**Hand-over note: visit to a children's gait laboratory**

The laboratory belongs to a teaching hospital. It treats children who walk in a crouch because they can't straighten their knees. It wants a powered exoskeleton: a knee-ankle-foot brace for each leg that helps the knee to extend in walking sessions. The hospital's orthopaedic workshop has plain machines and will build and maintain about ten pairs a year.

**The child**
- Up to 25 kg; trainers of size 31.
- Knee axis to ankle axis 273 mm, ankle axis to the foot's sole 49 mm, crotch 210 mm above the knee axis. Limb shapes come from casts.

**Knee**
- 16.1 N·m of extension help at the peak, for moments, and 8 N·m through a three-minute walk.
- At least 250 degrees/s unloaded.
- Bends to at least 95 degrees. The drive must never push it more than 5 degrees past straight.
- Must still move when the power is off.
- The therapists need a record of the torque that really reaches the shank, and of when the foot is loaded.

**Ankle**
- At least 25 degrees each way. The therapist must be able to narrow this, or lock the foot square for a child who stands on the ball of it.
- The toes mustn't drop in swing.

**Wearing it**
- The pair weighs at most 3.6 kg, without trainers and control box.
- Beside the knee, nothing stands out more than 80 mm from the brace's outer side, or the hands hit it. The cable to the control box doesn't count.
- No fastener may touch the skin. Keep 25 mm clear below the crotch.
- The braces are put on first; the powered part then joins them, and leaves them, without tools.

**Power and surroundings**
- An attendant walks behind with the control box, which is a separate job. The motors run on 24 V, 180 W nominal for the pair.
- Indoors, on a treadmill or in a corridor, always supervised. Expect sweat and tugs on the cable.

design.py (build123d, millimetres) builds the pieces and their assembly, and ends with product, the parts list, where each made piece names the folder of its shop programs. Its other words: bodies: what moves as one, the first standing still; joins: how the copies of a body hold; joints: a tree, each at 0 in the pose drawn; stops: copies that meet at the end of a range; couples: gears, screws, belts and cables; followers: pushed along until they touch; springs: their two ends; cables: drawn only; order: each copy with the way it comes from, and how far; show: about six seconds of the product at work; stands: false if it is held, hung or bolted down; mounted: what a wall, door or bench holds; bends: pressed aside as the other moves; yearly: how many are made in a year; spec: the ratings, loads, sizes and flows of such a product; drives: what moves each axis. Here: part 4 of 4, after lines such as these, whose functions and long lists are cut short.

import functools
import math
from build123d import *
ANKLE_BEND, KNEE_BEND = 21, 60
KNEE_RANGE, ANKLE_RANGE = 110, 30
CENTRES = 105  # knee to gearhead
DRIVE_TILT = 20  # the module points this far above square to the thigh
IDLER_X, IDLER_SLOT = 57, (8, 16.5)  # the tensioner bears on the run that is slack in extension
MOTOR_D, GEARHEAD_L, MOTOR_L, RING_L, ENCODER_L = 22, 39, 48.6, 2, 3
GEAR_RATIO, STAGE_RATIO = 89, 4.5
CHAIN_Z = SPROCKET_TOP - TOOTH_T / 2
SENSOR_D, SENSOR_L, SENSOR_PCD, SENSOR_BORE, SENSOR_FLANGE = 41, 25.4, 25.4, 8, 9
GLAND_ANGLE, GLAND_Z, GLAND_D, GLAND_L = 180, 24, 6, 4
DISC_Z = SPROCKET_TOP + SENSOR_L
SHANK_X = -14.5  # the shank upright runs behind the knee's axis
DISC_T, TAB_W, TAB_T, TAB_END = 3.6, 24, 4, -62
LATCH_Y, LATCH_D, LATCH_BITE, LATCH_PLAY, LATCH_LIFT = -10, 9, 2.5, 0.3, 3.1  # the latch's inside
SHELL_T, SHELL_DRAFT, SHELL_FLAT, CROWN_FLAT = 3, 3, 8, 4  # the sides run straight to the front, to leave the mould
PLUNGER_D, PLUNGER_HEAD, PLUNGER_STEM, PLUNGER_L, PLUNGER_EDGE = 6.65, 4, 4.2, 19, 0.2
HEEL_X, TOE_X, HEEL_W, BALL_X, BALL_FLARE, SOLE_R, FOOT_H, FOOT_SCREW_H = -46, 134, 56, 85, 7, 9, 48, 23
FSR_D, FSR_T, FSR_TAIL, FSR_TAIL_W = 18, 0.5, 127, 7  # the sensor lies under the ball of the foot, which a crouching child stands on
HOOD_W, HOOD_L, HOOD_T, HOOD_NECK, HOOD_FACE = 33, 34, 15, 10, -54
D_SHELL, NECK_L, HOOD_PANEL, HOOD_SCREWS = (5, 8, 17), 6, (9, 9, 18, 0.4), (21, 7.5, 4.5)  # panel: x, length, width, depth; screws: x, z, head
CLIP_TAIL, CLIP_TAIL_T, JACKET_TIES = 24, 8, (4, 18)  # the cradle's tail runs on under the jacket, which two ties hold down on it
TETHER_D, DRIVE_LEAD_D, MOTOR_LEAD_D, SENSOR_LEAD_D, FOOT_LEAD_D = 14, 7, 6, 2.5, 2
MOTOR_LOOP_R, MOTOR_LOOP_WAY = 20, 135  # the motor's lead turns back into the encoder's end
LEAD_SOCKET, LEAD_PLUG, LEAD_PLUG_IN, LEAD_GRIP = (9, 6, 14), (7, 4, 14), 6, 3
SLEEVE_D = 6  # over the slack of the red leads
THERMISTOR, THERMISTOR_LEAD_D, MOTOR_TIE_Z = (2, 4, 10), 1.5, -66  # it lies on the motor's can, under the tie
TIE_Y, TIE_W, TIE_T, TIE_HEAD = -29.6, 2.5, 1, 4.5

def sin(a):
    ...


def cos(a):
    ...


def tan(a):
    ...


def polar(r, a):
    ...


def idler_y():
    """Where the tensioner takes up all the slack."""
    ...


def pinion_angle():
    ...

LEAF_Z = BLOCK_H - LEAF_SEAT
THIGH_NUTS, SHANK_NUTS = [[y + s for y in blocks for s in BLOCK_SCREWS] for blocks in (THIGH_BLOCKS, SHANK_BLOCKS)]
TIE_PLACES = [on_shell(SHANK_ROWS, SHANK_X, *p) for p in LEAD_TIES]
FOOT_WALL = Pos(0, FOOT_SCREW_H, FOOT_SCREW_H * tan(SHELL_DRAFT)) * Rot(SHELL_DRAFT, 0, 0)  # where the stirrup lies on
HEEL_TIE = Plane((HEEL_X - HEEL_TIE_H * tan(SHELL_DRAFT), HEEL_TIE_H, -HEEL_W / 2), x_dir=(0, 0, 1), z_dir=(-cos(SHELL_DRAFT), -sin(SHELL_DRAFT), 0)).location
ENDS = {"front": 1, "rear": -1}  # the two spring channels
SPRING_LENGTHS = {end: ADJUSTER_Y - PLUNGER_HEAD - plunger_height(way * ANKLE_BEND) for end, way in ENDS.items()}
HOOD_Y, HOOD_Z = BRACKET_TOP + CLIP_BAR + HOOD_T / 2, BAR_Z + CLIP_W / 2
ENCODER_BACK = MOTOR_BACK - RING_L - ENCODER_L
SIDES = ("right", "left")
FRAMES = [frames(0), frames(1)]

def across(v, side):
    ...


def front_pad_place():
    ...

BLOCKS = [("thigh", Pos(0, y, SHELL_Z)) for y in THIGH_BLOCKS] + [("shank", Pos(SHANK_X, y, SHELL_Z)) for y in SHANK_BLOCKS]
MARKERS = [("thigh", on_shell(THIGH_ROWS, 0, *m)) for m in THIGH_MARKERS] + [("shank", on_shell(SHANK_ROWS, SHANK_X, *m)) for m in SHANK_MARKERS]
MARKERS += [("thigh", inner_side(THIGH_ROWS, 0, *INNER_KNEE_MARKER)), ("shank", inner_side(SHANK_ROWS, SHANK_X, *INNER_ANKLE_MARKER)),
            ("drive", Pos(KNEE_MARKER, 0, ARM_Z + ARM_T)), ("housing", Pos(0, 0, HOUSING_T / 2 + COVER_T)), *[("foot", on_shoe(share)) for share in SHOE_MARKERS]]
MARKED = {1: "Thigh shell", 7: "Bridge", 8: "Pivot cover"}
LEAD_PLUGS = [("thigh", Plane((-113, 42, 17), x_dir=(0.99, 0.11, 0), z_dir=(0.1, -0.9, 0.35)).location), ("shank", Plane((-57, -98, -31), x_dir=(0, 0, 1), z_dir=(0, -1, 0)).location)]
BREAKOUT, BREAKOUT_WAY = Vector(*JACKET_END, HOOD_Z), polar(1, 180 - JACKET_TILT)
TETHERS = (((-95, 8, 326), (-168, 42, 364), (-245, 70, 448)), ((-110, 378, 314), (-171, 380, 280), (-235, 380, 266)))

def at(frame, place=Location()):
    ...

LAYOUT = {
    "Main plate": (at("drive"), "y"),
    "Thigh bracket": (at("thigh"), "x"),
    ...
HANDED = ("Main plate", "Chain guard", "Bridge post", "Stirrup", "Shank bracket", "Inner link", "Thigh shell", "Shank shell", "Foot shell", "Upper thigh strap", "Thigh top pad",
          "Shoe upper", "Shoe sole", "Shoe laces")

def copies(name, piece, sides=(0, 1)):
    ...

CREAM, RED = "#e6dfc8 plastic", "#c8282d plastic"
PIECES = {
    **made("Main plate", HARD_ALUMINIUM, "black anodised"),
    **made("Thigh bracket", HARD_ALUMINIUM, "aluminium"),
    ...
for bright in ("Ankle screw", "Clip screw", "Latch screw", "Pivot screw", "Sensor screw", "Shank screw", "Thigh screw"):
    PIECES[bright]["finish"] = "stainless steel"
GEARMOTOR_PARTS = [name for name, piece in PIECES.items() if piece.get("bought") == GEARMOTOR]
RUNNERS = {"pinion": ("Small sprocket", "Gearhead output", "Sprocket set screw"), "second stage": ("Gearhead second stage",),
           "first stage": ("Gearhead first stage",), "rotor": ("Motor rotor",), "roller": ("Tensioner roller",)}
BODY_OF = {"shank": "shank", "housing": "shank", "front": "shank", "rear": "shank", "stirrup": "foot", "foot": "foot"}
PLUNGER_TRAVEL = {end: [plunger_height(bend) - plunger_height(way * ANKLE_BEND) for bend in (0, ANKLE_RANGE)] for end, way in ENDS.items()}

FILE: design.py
class Leg:
    """One leg's copies, points and directions in the product's frame, and its share of the product's lists."""

    def __init__(self, side):
        self.side, self.name = side, SIDES[side]

    def all(self, name, *which):
        count = len(LAYOUT[name][0])
        return [f"{name} {self.name}-1"] if name in HANDED else [f"{name}-{self.side * count + k + 1}" for k in which or range(count)]

    def one(self, name, k=0):
        return self.all(name, k)[0]

    def pin(self, k):
        return self.one(("Near latch pin", "Far latch pin")[k % 2], k // 2)

    def latch(self, k):
        return f"{self.name} latch {k + 1}"

    def body(self, frame):
        return f"{self.name} {BODY_OF[frame]}" if frame in BODY_OF else "thighs"

    def point(self, frame, *p):
        return list(across((FRAMES[self.side][frame] * Pos(*p)).position, self.side))

    def way(self, frame, *v):
        return list((Vector(self.point(frame, *v)) - Vector(self.point(frame, 0, 0, 0))).normalized())

    def bodies(self):
        own = {f"{self.name} {body}": [self.one(name) for name in names] for body, names in RUNNERS.items()}
        own |= {f"{self.name} {end} plunger": [self.one("Ankle plunger", k)] for k, end in enumerate(ENDS)}
        own |= {self.latch(k): [self.pin(k), self.one("Latch knob", k)] for k in range(len(BLOCKS))}
        taken = sum(own.values(), [])
        for name, (places, _) in LAYOUT.items():
            for k, (frame, _) in enumerate(places):
                if frame in BODY_OF and self.one(name, k) not in taken:
                    own.setdefault(self.body(frame), []).append(self.one(name, k))
        return own

    def hinge(self, name, on, moves, frame, at, **more):
        return {"name": f"{self.name} {name}", "type": "hinge", "on": on, "moves": f"{self.name} {moves}", "at": self.point(frame, *at),
                "axis": self.way(frame, 0, 0, 1 - 2 * self.side), **more}

    def slide(self, name, frame, at, way, travel):
        return {"name": name, "type": "slide", "on": self.body(frame), "moves": name, "at": self.point(frame, at), "axis": self.way(frame, *way), "range": travel}

    def joints(self):
        """A positive turn straightens the knee and lifts the toes. With both its knobs lifted an upright slides out; pushed in, its ramp lifts them."""
        return [self.hinge("knee", "thighs", "shank", "thigh", (0, 0, 0), range=[KNEE_BEND - KNEE_RANGE, KNEE_BEND]),
                self.hinge("ankle", self.body("shank"), "foot", "housing", (0, 0, 0), range=[-ANKLE_RANGE - ANKLE_BEND, ANKLE_RANGE - ANKLE_BEND], holds_by=[self.one("Ankle plunger"), self.one("Stirrup")]),
                *[self.hinge(name, "thighs", name, "drive", (CENTRES, 0, 0)) for name in ("pinion", "second stage", "first stage", "rotor")],
                self.hinge("roller", "thighs", "roller", "drive", (IDLER_X, idler_y(), CHAIN_Z)),
                *[self.slide(f"{self.name} {end} plunger", end, Vector(), (0, 1, 0), travel) for end, travel in PLUNGER_TRAVEL.items()],
                *[self.slide(self.latch(k), frame, (block * Pos(0, LATCH_Y, LEAF_Z)).position, (0, 0, 1), [0, LATCH_LIFT]) for k, (frame, block) in enumerate(BLOCKS)]]

    def couples(self):
        stages = (("second stage", "pinion", "Gearhead second stage", "Gearhead output", STAGE_RATIO), ("first stage", "second stage", "Gearhead first stage", "Gearhead second stage", STAGE_RATIO),
                  ("rotor", "first stage", "Motor rotor", "Gearhead first stage", GEAR_RATIO / STAGE_RATIO ** 2))
        return [{"follows": f"{self.name} pinion", "drive": f"{self.name} knee", "between": [self.one("Small sprocket"), self.one("Large sprocket")], "belt": self.one("Chain")},
                *[{"follows": f"{self.name} {fast}", "drive": f"{self.name} {slow}", "ratio": ratio, "between": [self.one(a), self.one(b)], "unit": True} for fast, slow, a, b, ratio in stages]]

    def stops(self):
        one = self.one
        return [{"joint": f"{self.name} knee", "at": KNEE_BEND, "between": [one("Large sprocket"), one("Stop buffer")]},
                {"joint": f"{self.name} knee", "at": KNEE_BEND - KNEE_RANGE, "between": [one("Inner link"), one("Thigh bracket")]},
                *[{"joint": f"{self.name} ankle", "at": way * ANKLE_RANGE - ANKLE_BEND, "between": [one("Stirrup"), one("Ankle plunger", k)]} for k, way in enumerate(ENDS.values())],
                *[{"joint": f"{self.name} {end} plunger", "at": travel[1], "between": [one("Ankle plunger", k), one("Ankle adjuster", k)]} for k, (end, travel) in enumerate(PLUNGER_TRAVEL.items())],
                *[{"joint": self.latch(k), "at": lift, "between": [self.pin(k), one("Latch keeper", k)]} for k in range(len(BLOCKS)) for lift in (0, LATCH_LIFT)]]

    def followers(self):
        return [{"joint": f"{self.name} {end} plunger", "between": [self.one("Ankle plunger", k), self.one("Stirrup")], "toward": -1} for k, end in enumerate(ENDS)]

    def springs(self):
        return [{"copy": self.one(f"{end.title()} spring"), "from": [f"{self.name} {end} plunger", self.point(end, 0, PLUNGER_HEAD, 0)],
                 "to": [self.body("shank"), self.point(end, 0, PLUNGER_HEAD + length, 0)]} for end, length in SPRING_LENGTHS.items()]

    def bends(self):
        return [[self.one("Latch leaf", k), self.pin(k)] for k in range(len(BLOCKS))]

    def joins(self):
        one, blocks = self.one, range(len(BLOCKS))
        pressed = [("Inner bearing outer ring", "Thigh bracket"), ("Inner bearing inner ring", "Inner stub"), ("Outer bearing outer ring", "Bridge"), ("Outer bearing inner ring", "Outer stub"),
                   ("Inner stub", "Large sprocket"), ("Outer stub", "Shank bracket"), ("Dowel", "Thigh bracket"), ("Stop buffer", "Main plate"), ("Link bush", "Inner link"), ("Nose bush", "Bridge")]
        stuck = [("Thigh top pad", "Thigh shell"), ("Thigh knee pad", "Thigh shell"), ("Calf pad", "Shank shell"), ("Shank side pad", "Backing bar"),
                 ("Insole", "Heel pad"), ("Foot sensor", "Insole"), ("Pivot cover", "Ankle housing")]
        return [*[[one(a), one(b), "press"] for a, b in pressed], *[[one(a), one(b), "glue"] for a, b in stuck],
                *[[one("Thigh side pad" if k < len(THIGH_NUTS) else "Heel pad"), nut, "glue"] for k, nut in enumerate(self.all("Shell nut"))],
                *[[nut, one("Thigh shell" if k < len(THIGH_NUTS) else "Foot shell"), "press"] for k, nut in enumerate(self.all("Shell nut"))],
                *[[nut, one(seat), "press"] for nut in self.all("Backing nut") for seat in ("Backing bar", "Shank shell")],
                *[[one("Marker base", k), one(on), "glue"] for k, on in MARKED.items()],
                *[[dowel, one("Bridge post"), "press"] for dowel in self.all("Post dowel")],
                *[[self.pin(k), one("Latch knob", k), "press"] for k in blocks], *[[one("Latch keeper", k), one("Release block", k), "press"] for k in blocks],
                *[[one("Latch insert", k), one("Release block", k), "press"] for k in blocks],  # set hot, and held by its knurl
                [one("Front pad"), one("Lower thigh strap"), "sew"], [one("Front pad"), one("Upper thigh strap"), "sew"], [one("Shin pad"), one("Calf strap"), "sew"],
                *[[one("Hood tie", k), one(held), "tie"] for k, hood in enumerate(("Connector socket", "Connector plug")) for held in (hood, "Connector clip")],
                [one("Connector plug"), one("Connector socket"), "press"],  # plugged by hand, and held by two jack screws
                *[[one(tie), one("Connector clip"), "tie"] for tie in ("Tether tie", "Jacket tie")], *[[one("Motor tie"), one(held), "tie"] for held in ("Motor stator", "Motor thermistor")],
                *[[one("Lead plug", k), one("Lead socket", k), "snap"] for k in (0, 1)],
                [one("Cable tie"), one("Shank bracket"), "tie"], *[[tie, one(held), "tie"] for tie, held in zip(self.all("Lead tie"), ("Shank shell", "Shank shell", "Foot shell"))]]

    def cable(self, d, finish, *route):
        return {"d": d, "finish": finish, "through": [[self.body(frame), self.point(frame, *p), self.way(frame, *v)] for frame, p, v in route]}

    def cables(self):
        """The sensors' leads are long enough for a straight knee and a fully bent ankle."""
        anchored = BREAKOUT + BREAKOUT_WAY * CLIP_TAIL
        trail = [self.point("thigh", anchored), *TETHERS[self.side]]
        tether = self.cable(TETHER_D, "black rubber", ("thigh", BREAKOUT, BREAKOUT_WAY), ("thigh", anchored, BREAKOUT_WAY))
        tether["through"] += [["thighs", list(p), list((Vector(after) - Vector(before)).normalized())] for before, p, after in zip(trail, trail[1:], trail[2:] + trail[-1:])]
        motor, tied = polar(CENTRES, DRIVE_TILT), DISC_Z + DISC_T + SENSOR_LEAD_D / 2
        middle = motor + polar(MOTOR_LOOP_R, MOTOR_LOOP_WAY) + Vector(0, 0, ENCODER_BACK)
        out, inward = polar(1, MOTOR_LOOP_WAY), Vector(0, 0, -1)
        turn_back = [("thigh", middle + (out * cos(a) + inward * sin(a)) * MOTOR_LOOP_R, inward * cos(a) - out * sin(a)) for a in range(0, 181, 45)]
        can = motor + out * (MOTOR_D + THERMISTOR[0]) / 2
        socket, plug = -LEAD_SOCKET[2], LEAD_PLUG[2] - LEAD_PLUG_IN
        film, heel = SHELL_T + FSR_T / 2, (HEEL_TIE * Pos(0, 0, FOOT_LEAD_D / 2)).position

        def end(k, z, x=0):
            """Where a lead leaves an in-line plug or socket."""
            frame, place = LEAD_PLUGS[k]
            return frame, (place * Pos(x, 0, z)).position, Plane(place).z_dir

        def round_heel(a, height, slant):
            """Where the foot sensor's lead lies on the heel cup's outside, so far round from the back."""
            out, r = Vector(-cos(a), 0, sin(a)), HEEL_W / 2 + height * tan(SHELL_DRAFT) + FOOT_LEAD_D
            return "foot", Vector(HEEL_X + HEEL_W / 2, height, -HEEL_W / 2) + out * r, (-slant * sin(a), -1, -slant * cos(a))

        def slack(x=0):
            """The red leads' loop, where it is sleeved."""
            return ("shank", (-44 - x, -88 - x, 37), (1, 0, 0.1)), ("shank", (-23 - x, -72, 40), (0.4, 0.9, 0)), ("shank", (-16 - x, -46, 41), (0.1, 1, 0))

        cables = [tether,
                  self.cable(DRIVE_LEAD_D, CREAM, ("thigh", BREAKOUT, -BREAKOUT_WAY), ("thigh", (HOOD_FACE - HOOD_L - NECK_L, HOOD_Y, HOOD_Z), (1, 0, 0))),
                  self.cable(MOTOR_LEAD_D, "black rubber", ("thigh", (HOOD_FACE + HOOD_L + NECK_L, HOOD_Y, HOOD_Z), (1, 0, 0)), ("thigh", (40, HOOD_Y, HOOD_Z), (1, 0, 0)),
                             ("thigh", (61, HOOD_Y, -6), (0.7, -0.05, -0.7)), ("thigh", (70, 65, -28), (0, -0.05, -1)), *turn_back),
                  self.cable(THERMISTOR_LEAD_D, "black rubber", ("thigh", can + Vector(0, 0, MOTOR_TIE_Z - THERMISTOR[2] / 2), inward), ("thigh", can + Vector(0, 0, ENCODER_BACK), inward), turn_back[2][:2] + (out,)),
                  self.cable(FOOT_LEAD_D, "black rubber", ("thigh", BREAKOUT + Vector(0, 0, -5.5), (0.7, -0.5, -0.4)), ("thigh", (-103, 63, -7), (0.5, -0.9, 0)), ("thigh", (-80, 43, -6), (1, -0.2, 0)),
                             ("thigh", (-27, 36, -8), (0, -1, -0.2)), ("shank", (-44, -46, -14), (-0.4, -1, -0.4)), end(1, socket)),
                  self.cable(FOOT_LEAD_D, "black rubber", end(1, plug), *[("shank", (place * Pos(0, 0, FOOT_LEAD_D / 2)).position, -Plane(place).y_dir) for place in TIE_PLACES],
                             ("shank", (-50, -218, -24), (-0.2, -1, 0.6)), ("shank", (-54, -248, -9), (-0.1, -1, 0.1)),
                             round_heel(55, FOOT_H, 0.5), round_heel(25, 32, 1.1), ("foot", heel, (sin(SHELL_DRAFT), -1, 0)),
                             ("foot", (HEEL_X - 1, 5.5, heel.Z), (0.2, -1, 0)), ("foot", (BALL_X - FSR_TAIL, film, heel.Z), (1, 0.1, 0))),
                  self.cable(SLEEVE_D, "#55555a plastic", *slack())]
        for x in (-SENSOR_LEAD_D / 2, SENSOR_LEAD_D / 2):
            cables += [self.cable(SENSOR_LEAD_D, RED, ("thigh", BREAKOUT + Vector(x, x, 5), (0.4, -0.7, 0.6)), end(0, socket, x)),
                       self.cable(SENSOR_LEAD_D, RED, end(0, plug, x), ("thigh", (-116 + 2 * x, 12, 29), (0, -1, 0.3)), *slack(x),
                                  ("shank", (SHANK_X - x, TIE_Y, tied), (0, 1, 0)), ("shank", (-19 - 2 * x, -8, 49), (-0.6, 0.7, 0.3)),
                                  ("shank", (-39, 2 * x, 36), (0, 0, -1)), ("shank", (-SENSOR_D / 2 - GLAND_L, x, GLAND_Z), (1, 0, 0)))]
        return cables

    def order(self):
        one, every = self.one, self.all

        def put(copies, frame=None, *way, travel=30):
            return {"put": copies if isinstance(copies, list) else [copies], **({"from": self.way(frame, *way), "travel": travel} if frame else {})}

        def outside(copies, frame="thigh", travel=30):
            return put(copies, frame, 0, 0, 1, travel=travel)

        def inside(copies, frame="thigh", travel=30):
            return put(copies, frame, 0, 0, -1, travel=travel)

        def group(name, *steps):
            return {"group": f"{self.name} {name}", "steps": list(steps)}

        def of(name):
            return f"@{self.name} {name}"

        def brace(frame, blocks, straps):
            """A shell with its quick releases and straps."""
            rivets = [2 * k + j for k in straps for j in (0, 1)]
            return [put(one(f"{frame.title()} shell")), outside(every("Chafe", *straps), frame), *[{"put": [one(name)], "in_place": "threaded"} for name in straps.values()],
                    outside(every("Rivet", *rivets[::2]), frame), inside(every("Rivet", *rivets[1::2]), frame),
                    outside(every("Release block", *blocks), frame), outside(every("Latch insert", *blocks), frame)]

        def within(copies, frame):
            """In through a shell's open front, and outward onto its flat side."""
            return {"put": copies, "path": [[length * v for v in self.way(frame, *way)] for length, way in ((25, (0, 0, -1)), (60, (1, 0, 0)))]}

        def band(name, frame):
            return put(one(name), frame, cos(SHELL_DRAFT), 0, -sin(SHELL_DRAFT), travel=90)

        def latch(k):
            return [group(f"pin {k + 1}", put(self.pin(k)), outside(one("Latch leaf", k)), outside(one("Latch knob", k))), outside(of(f"pin {k + 1}")), outside(one("Latch screw", k)),
                    put(one("Latch keeper", k), BLOCKS[k][0], -1, 0, 0)]

        def marker(k, frame, place):
            return put([one("Marker base", k), one("Marker ball", k)], frame, *Plane(place).z_dir)

        return [
            group("leg",
                  put(one("Thigh bracket")),
                  outside([one("Inner bearing outer ring"), one("Inner bearing inner ring")]),
                  outside(one("Dowel")),
                  outside(one("Main plate")),
                  outside(every("Frame screw")),
                  outside(one("Stop buffer")),
                  inside(one("Thigh upright")),
                  outside(every("Thigh screw")),
                  group("post", put(one("Bridge post")), inside(every("Post dowel", 0, 1)), outside(every("Post dowel", 2, 3))),
                  outside(of("post")),
                  inside(every("Post foot screw")),
                  inside([one(name) for name in GEARMOTOR_PARTS]),
                  outside(every("Motor screw")),
                  group("chain drive", put(one("Large sprocket")), inside(one("Inner stub")), outside(one("Torque sensor")), inside(every("Sensor screw", 0, 1, 2, 3)),
                        group("disc", put(one("Shank bracket")), inside(one("Outer stub"), travel=60)), outside(of("disc"), travel=60), outside(every("Sensor screw", 4, 5, 6, 7)),
                        outside(one("Small sprocket")), {"put": [one("Chain")], "in_place": "wound"}),  # the slack loop is laid round both sprockets on the bench
                  outside(of("chain drive"), travel=60),
                  put(one("Sprocket set screw"), "drive", *polar(1, pinion_angle()), travel=10),
                  outside(one("Tensioner washer", 1)),
                  group("tensioner", put(one("Tensioner stud")), inside(one("Tensioner roller"))),
                  outside(of("tensioner")),
                  inside(one("Tensioner washer")),
                  inside(one("Tensioner screw")),
                  group("bridge", put(one("Bridge")), inside([one("Outer bearing outer ring"), one("Outer bearing inner ring")]), inside(one("Nose bush"))),
                  outside(of("bridge")),
                  outside(every("Post screw")),
                  outside(one("Pivot washer")),
                  outside(one("Pivot screw")),
                  inside(one("Shank upright")),
                  group("link", put(one("Inner link")), inside(one("Link bush"))),
                  inside(of("link")),
                  inside(one("Nut plate")),
                  outside(every("Shank screw")),
                  inside(one("Retainer")),
                  inside(one("Retainer washer")),
                  inside(one("Retainer bolt")),
                  outside(one("Chain guard"), travel=50),
                  outside(every("Guard screw")),
                  outside(one("Connector clip")),
                  outside(one("Clip screw")),
                  group("connector", put(one("Connector socket")), put(one("Connector plug"), "thigh", -1, 0, 0)),
                  outside(of("connector"), travel=40),
                  {"put": every("Hood tie"), "in_place": "tied"},
                  group("thigh brace", *brace("thigh", (0, 1), {0: "Upper thigh strap", 1: "Lower thigh strap"}), within(every("Shell nut", *range(4)), "thigh"),
                        outside(every("Shell screw")), band("Thigh top pad", "thigh"), band("Thigh knee pad", "thigh"), within(every("Thigh side pad"), "thigh"),
                        put(one("Front pad"), "thigh", *-Plane(front_pad_place()).x_dir, travel=170)),
                  put(of("thigh brace"), "thigh", 0, 1, 0, travel=200),
                  group("ankle", put(one("Ankle housing")),
                        group("stirrup", put(one("Stirrup")), outside(one("Ankle bushing"))),
                        put(of("stirrup"), "housing", 0, -1, 0),
                        outside(one("Ankle screw")),
                        put(every("Ankle plunger"), "housing", 0, 1, 0),
                        put([one("Front spring"), one("Rear spring")], "housing", 0, 1, 0),
                        put(every("Ankle adjuster"), "housing", 0, 1, 0),
                        outside(one("Pivot cover")),
                        inside(one("Foot shell"), "foot"),
                        put(every("Shell nut", *range(4, 10)), "foot", *-Plane(FOOT_WALL).z_dir, travel=10),
                        put(every("Stirrup screw"), "foot", *Plane(FOOT_WALL).z_dir),
                        put(one("Foot sensor"), "foot", 0, 1, 0, travel=10),
                        {"put": every("Lead tie", 2), "in_place": "tied"},
                        put(one("Insole"), "foot", 0, 1, 0, travel=10),
                        put(one("Heel pad"), "foot", *-Plane(FOOT_WALL).z_dir, travel=10)),
                  group("shank brace", *brace("shank", (2, 3), {2: "Calf strap"}), outside(of("ankle")),
                        group("backing", put(one("Backing bar")), inside(every("Backing nut"))), within([of("backing")], "shank"), outside(every("Backing screw")),
                        {"put": every("Lead tie", 0, 1), "in_place": "tied"}, band("Calf pad", "shank"), band("Shank side pad", "shank"), put(one("Shin pad"), "shank", 0, 1, 0, travel=70)),
                  put(of("shank brace"), "shank", 0, -1, 0, travel=200),
                  *[step for k in range(len(BLOCKS)) for step in latch(k)],
                  put(every("Lead socket"), "thigh", -1, 0, 0),
                  *[put(one("Lead plug", k), frame, *Plane(place).z_dir, travel=10) for k, (frame, place) in enumerate(LEAD_PLUGS)],
                  put(one("Motor thermistor"), "thigh", *polar(1, MOTOR_LOOP_WAY), travel=10),
                  {"put": [one(f"{what} tie") for what in ("Cable", "Tether", "Jacket", "Motor")], "in_place": "tied"},
                  put(f"Tether plug-{self.side + 1}", "thigh", -1, 0, 0),
                  {"put": [one(f"Shoe {part}") for part in ("upper", "sole", "laces")], "in_place": "opened"},  # the shoe is unlaced and pulled on
                  *[marker(k, *m) for k, m in enumerate(MARKERS)]),
            {"put": [of("leg")], **({"from": [0, 1, 0], "travel": 100} if self.side else {})}]


LEGS = [Leg(0), Leg(1)]
PEAK_TORQUE = 16.1


def both(part):
    return [item for leg in LEGS for item in part(leg)]


product = {
    "name": "Pediatric knee-extension exoskeleton",
    "yearly": 10,
    "pieces": PIECES,
    "bodies": {"thighs": [leg.one("Main plate") for leg in LEGS], **LEGS[0].bodies(), **LEGS[1].bodies()},
    "joins": both(Leg.joins),
    "joints": both(Leg.joints),
    "stops": both(Leg.stops),
    "couples": both(Leg.couples),
    "followers": both(Leg.followers),
    "springs": both(Leg.springs),
    "bends": both(Leg.bends),
    # The peak is beyond the catalogue rating of a 22 mm gearhead; the controller allows it for moments only, and fades all assistance out over the last 10 degrees before the buffer.
    # The buffer cushions what speed is left; should the controller fail, the ledge halts the drive. Neither loads the torque sensor.
    # The controller turns the current down from 43 C on the motor's can, and cuts it at 48 C: that allows 2.5 A for good, and the rated current for about five minutes.
    # There is no brake: without power the knee swings freely between its two stops, as its wearer needs.
    "drives": [{"joint": f"{leg.name} knee", "by": [leg.one("Motor stator"), leg.one("Motor rotor")], "rated": 10, "peak": PEAK_TORQUE, "speed": 310, "brake": False} for leg in LEGS],
    # The control box is carried by an attendant and left out: its battery, fuse, stop button, controller and two servo drivers lie beyond the tethers.
    # 24 V rail, from the battery through the fuse and the latching stop button, which cuts both drivers: 7.64 A steadily and 12.3 A at the peak, half for each motor.
    # 5 V rail, from the controller's regulator: 0.15 A for Hall sensors, encoders, thermistors, torque sensors and foot sensors.
    # Motor (3 phases, each on two 5 A contacts), Hall sensors (5 wires), encoder (2, and their supply): from their driver through tether, cream lead, D-sub pair and black sleeved lead.
    # Motor's thermistor: a pair in the same sleeve, through the D-sub's last two contacts, to the controller's analogue input.
    # Torque sensor: two red twisted pairs from the tether to the controller's bridge amplifier.
    # Foot sensor: a black pair from the tether to the controller's analogue input. There is no brake and no fan.
    "cables": both(Leg.cables),
    "order": both(Leg.order),
    "show": [{"move": {"right knee": 50, "right ankle": -21, "left knee": -35, "left ankle": -40}, "seconds": 1.5},
             {"move": {"right knee": -35, "right ankle": -35, "left knee": 50, "left ankle": -26}, "seconds": 1.5},
             {"move": {"right knee": 50, "right ankle": -21, "left knee": -35, "left ankle": -40}, "seconds": 1.5},
             {"move": {"right knee": 0, "right ankle": 0, "left knee": 0, "left ankle": 0}, "seconds": 1.5}],
    "stands": False,
    "mounted": [leg.one("Thigh shell") for leg in LEGS],  # each leg unit is strapped to the child, whose thighs move too
    "spec": {"grams": 3200, "volts": 24, "watts": 180, "loads": [{"joint": f"{leg.name} knee", "newton_metres": PEAK_TORQUE} for leg in LEGS]},
}
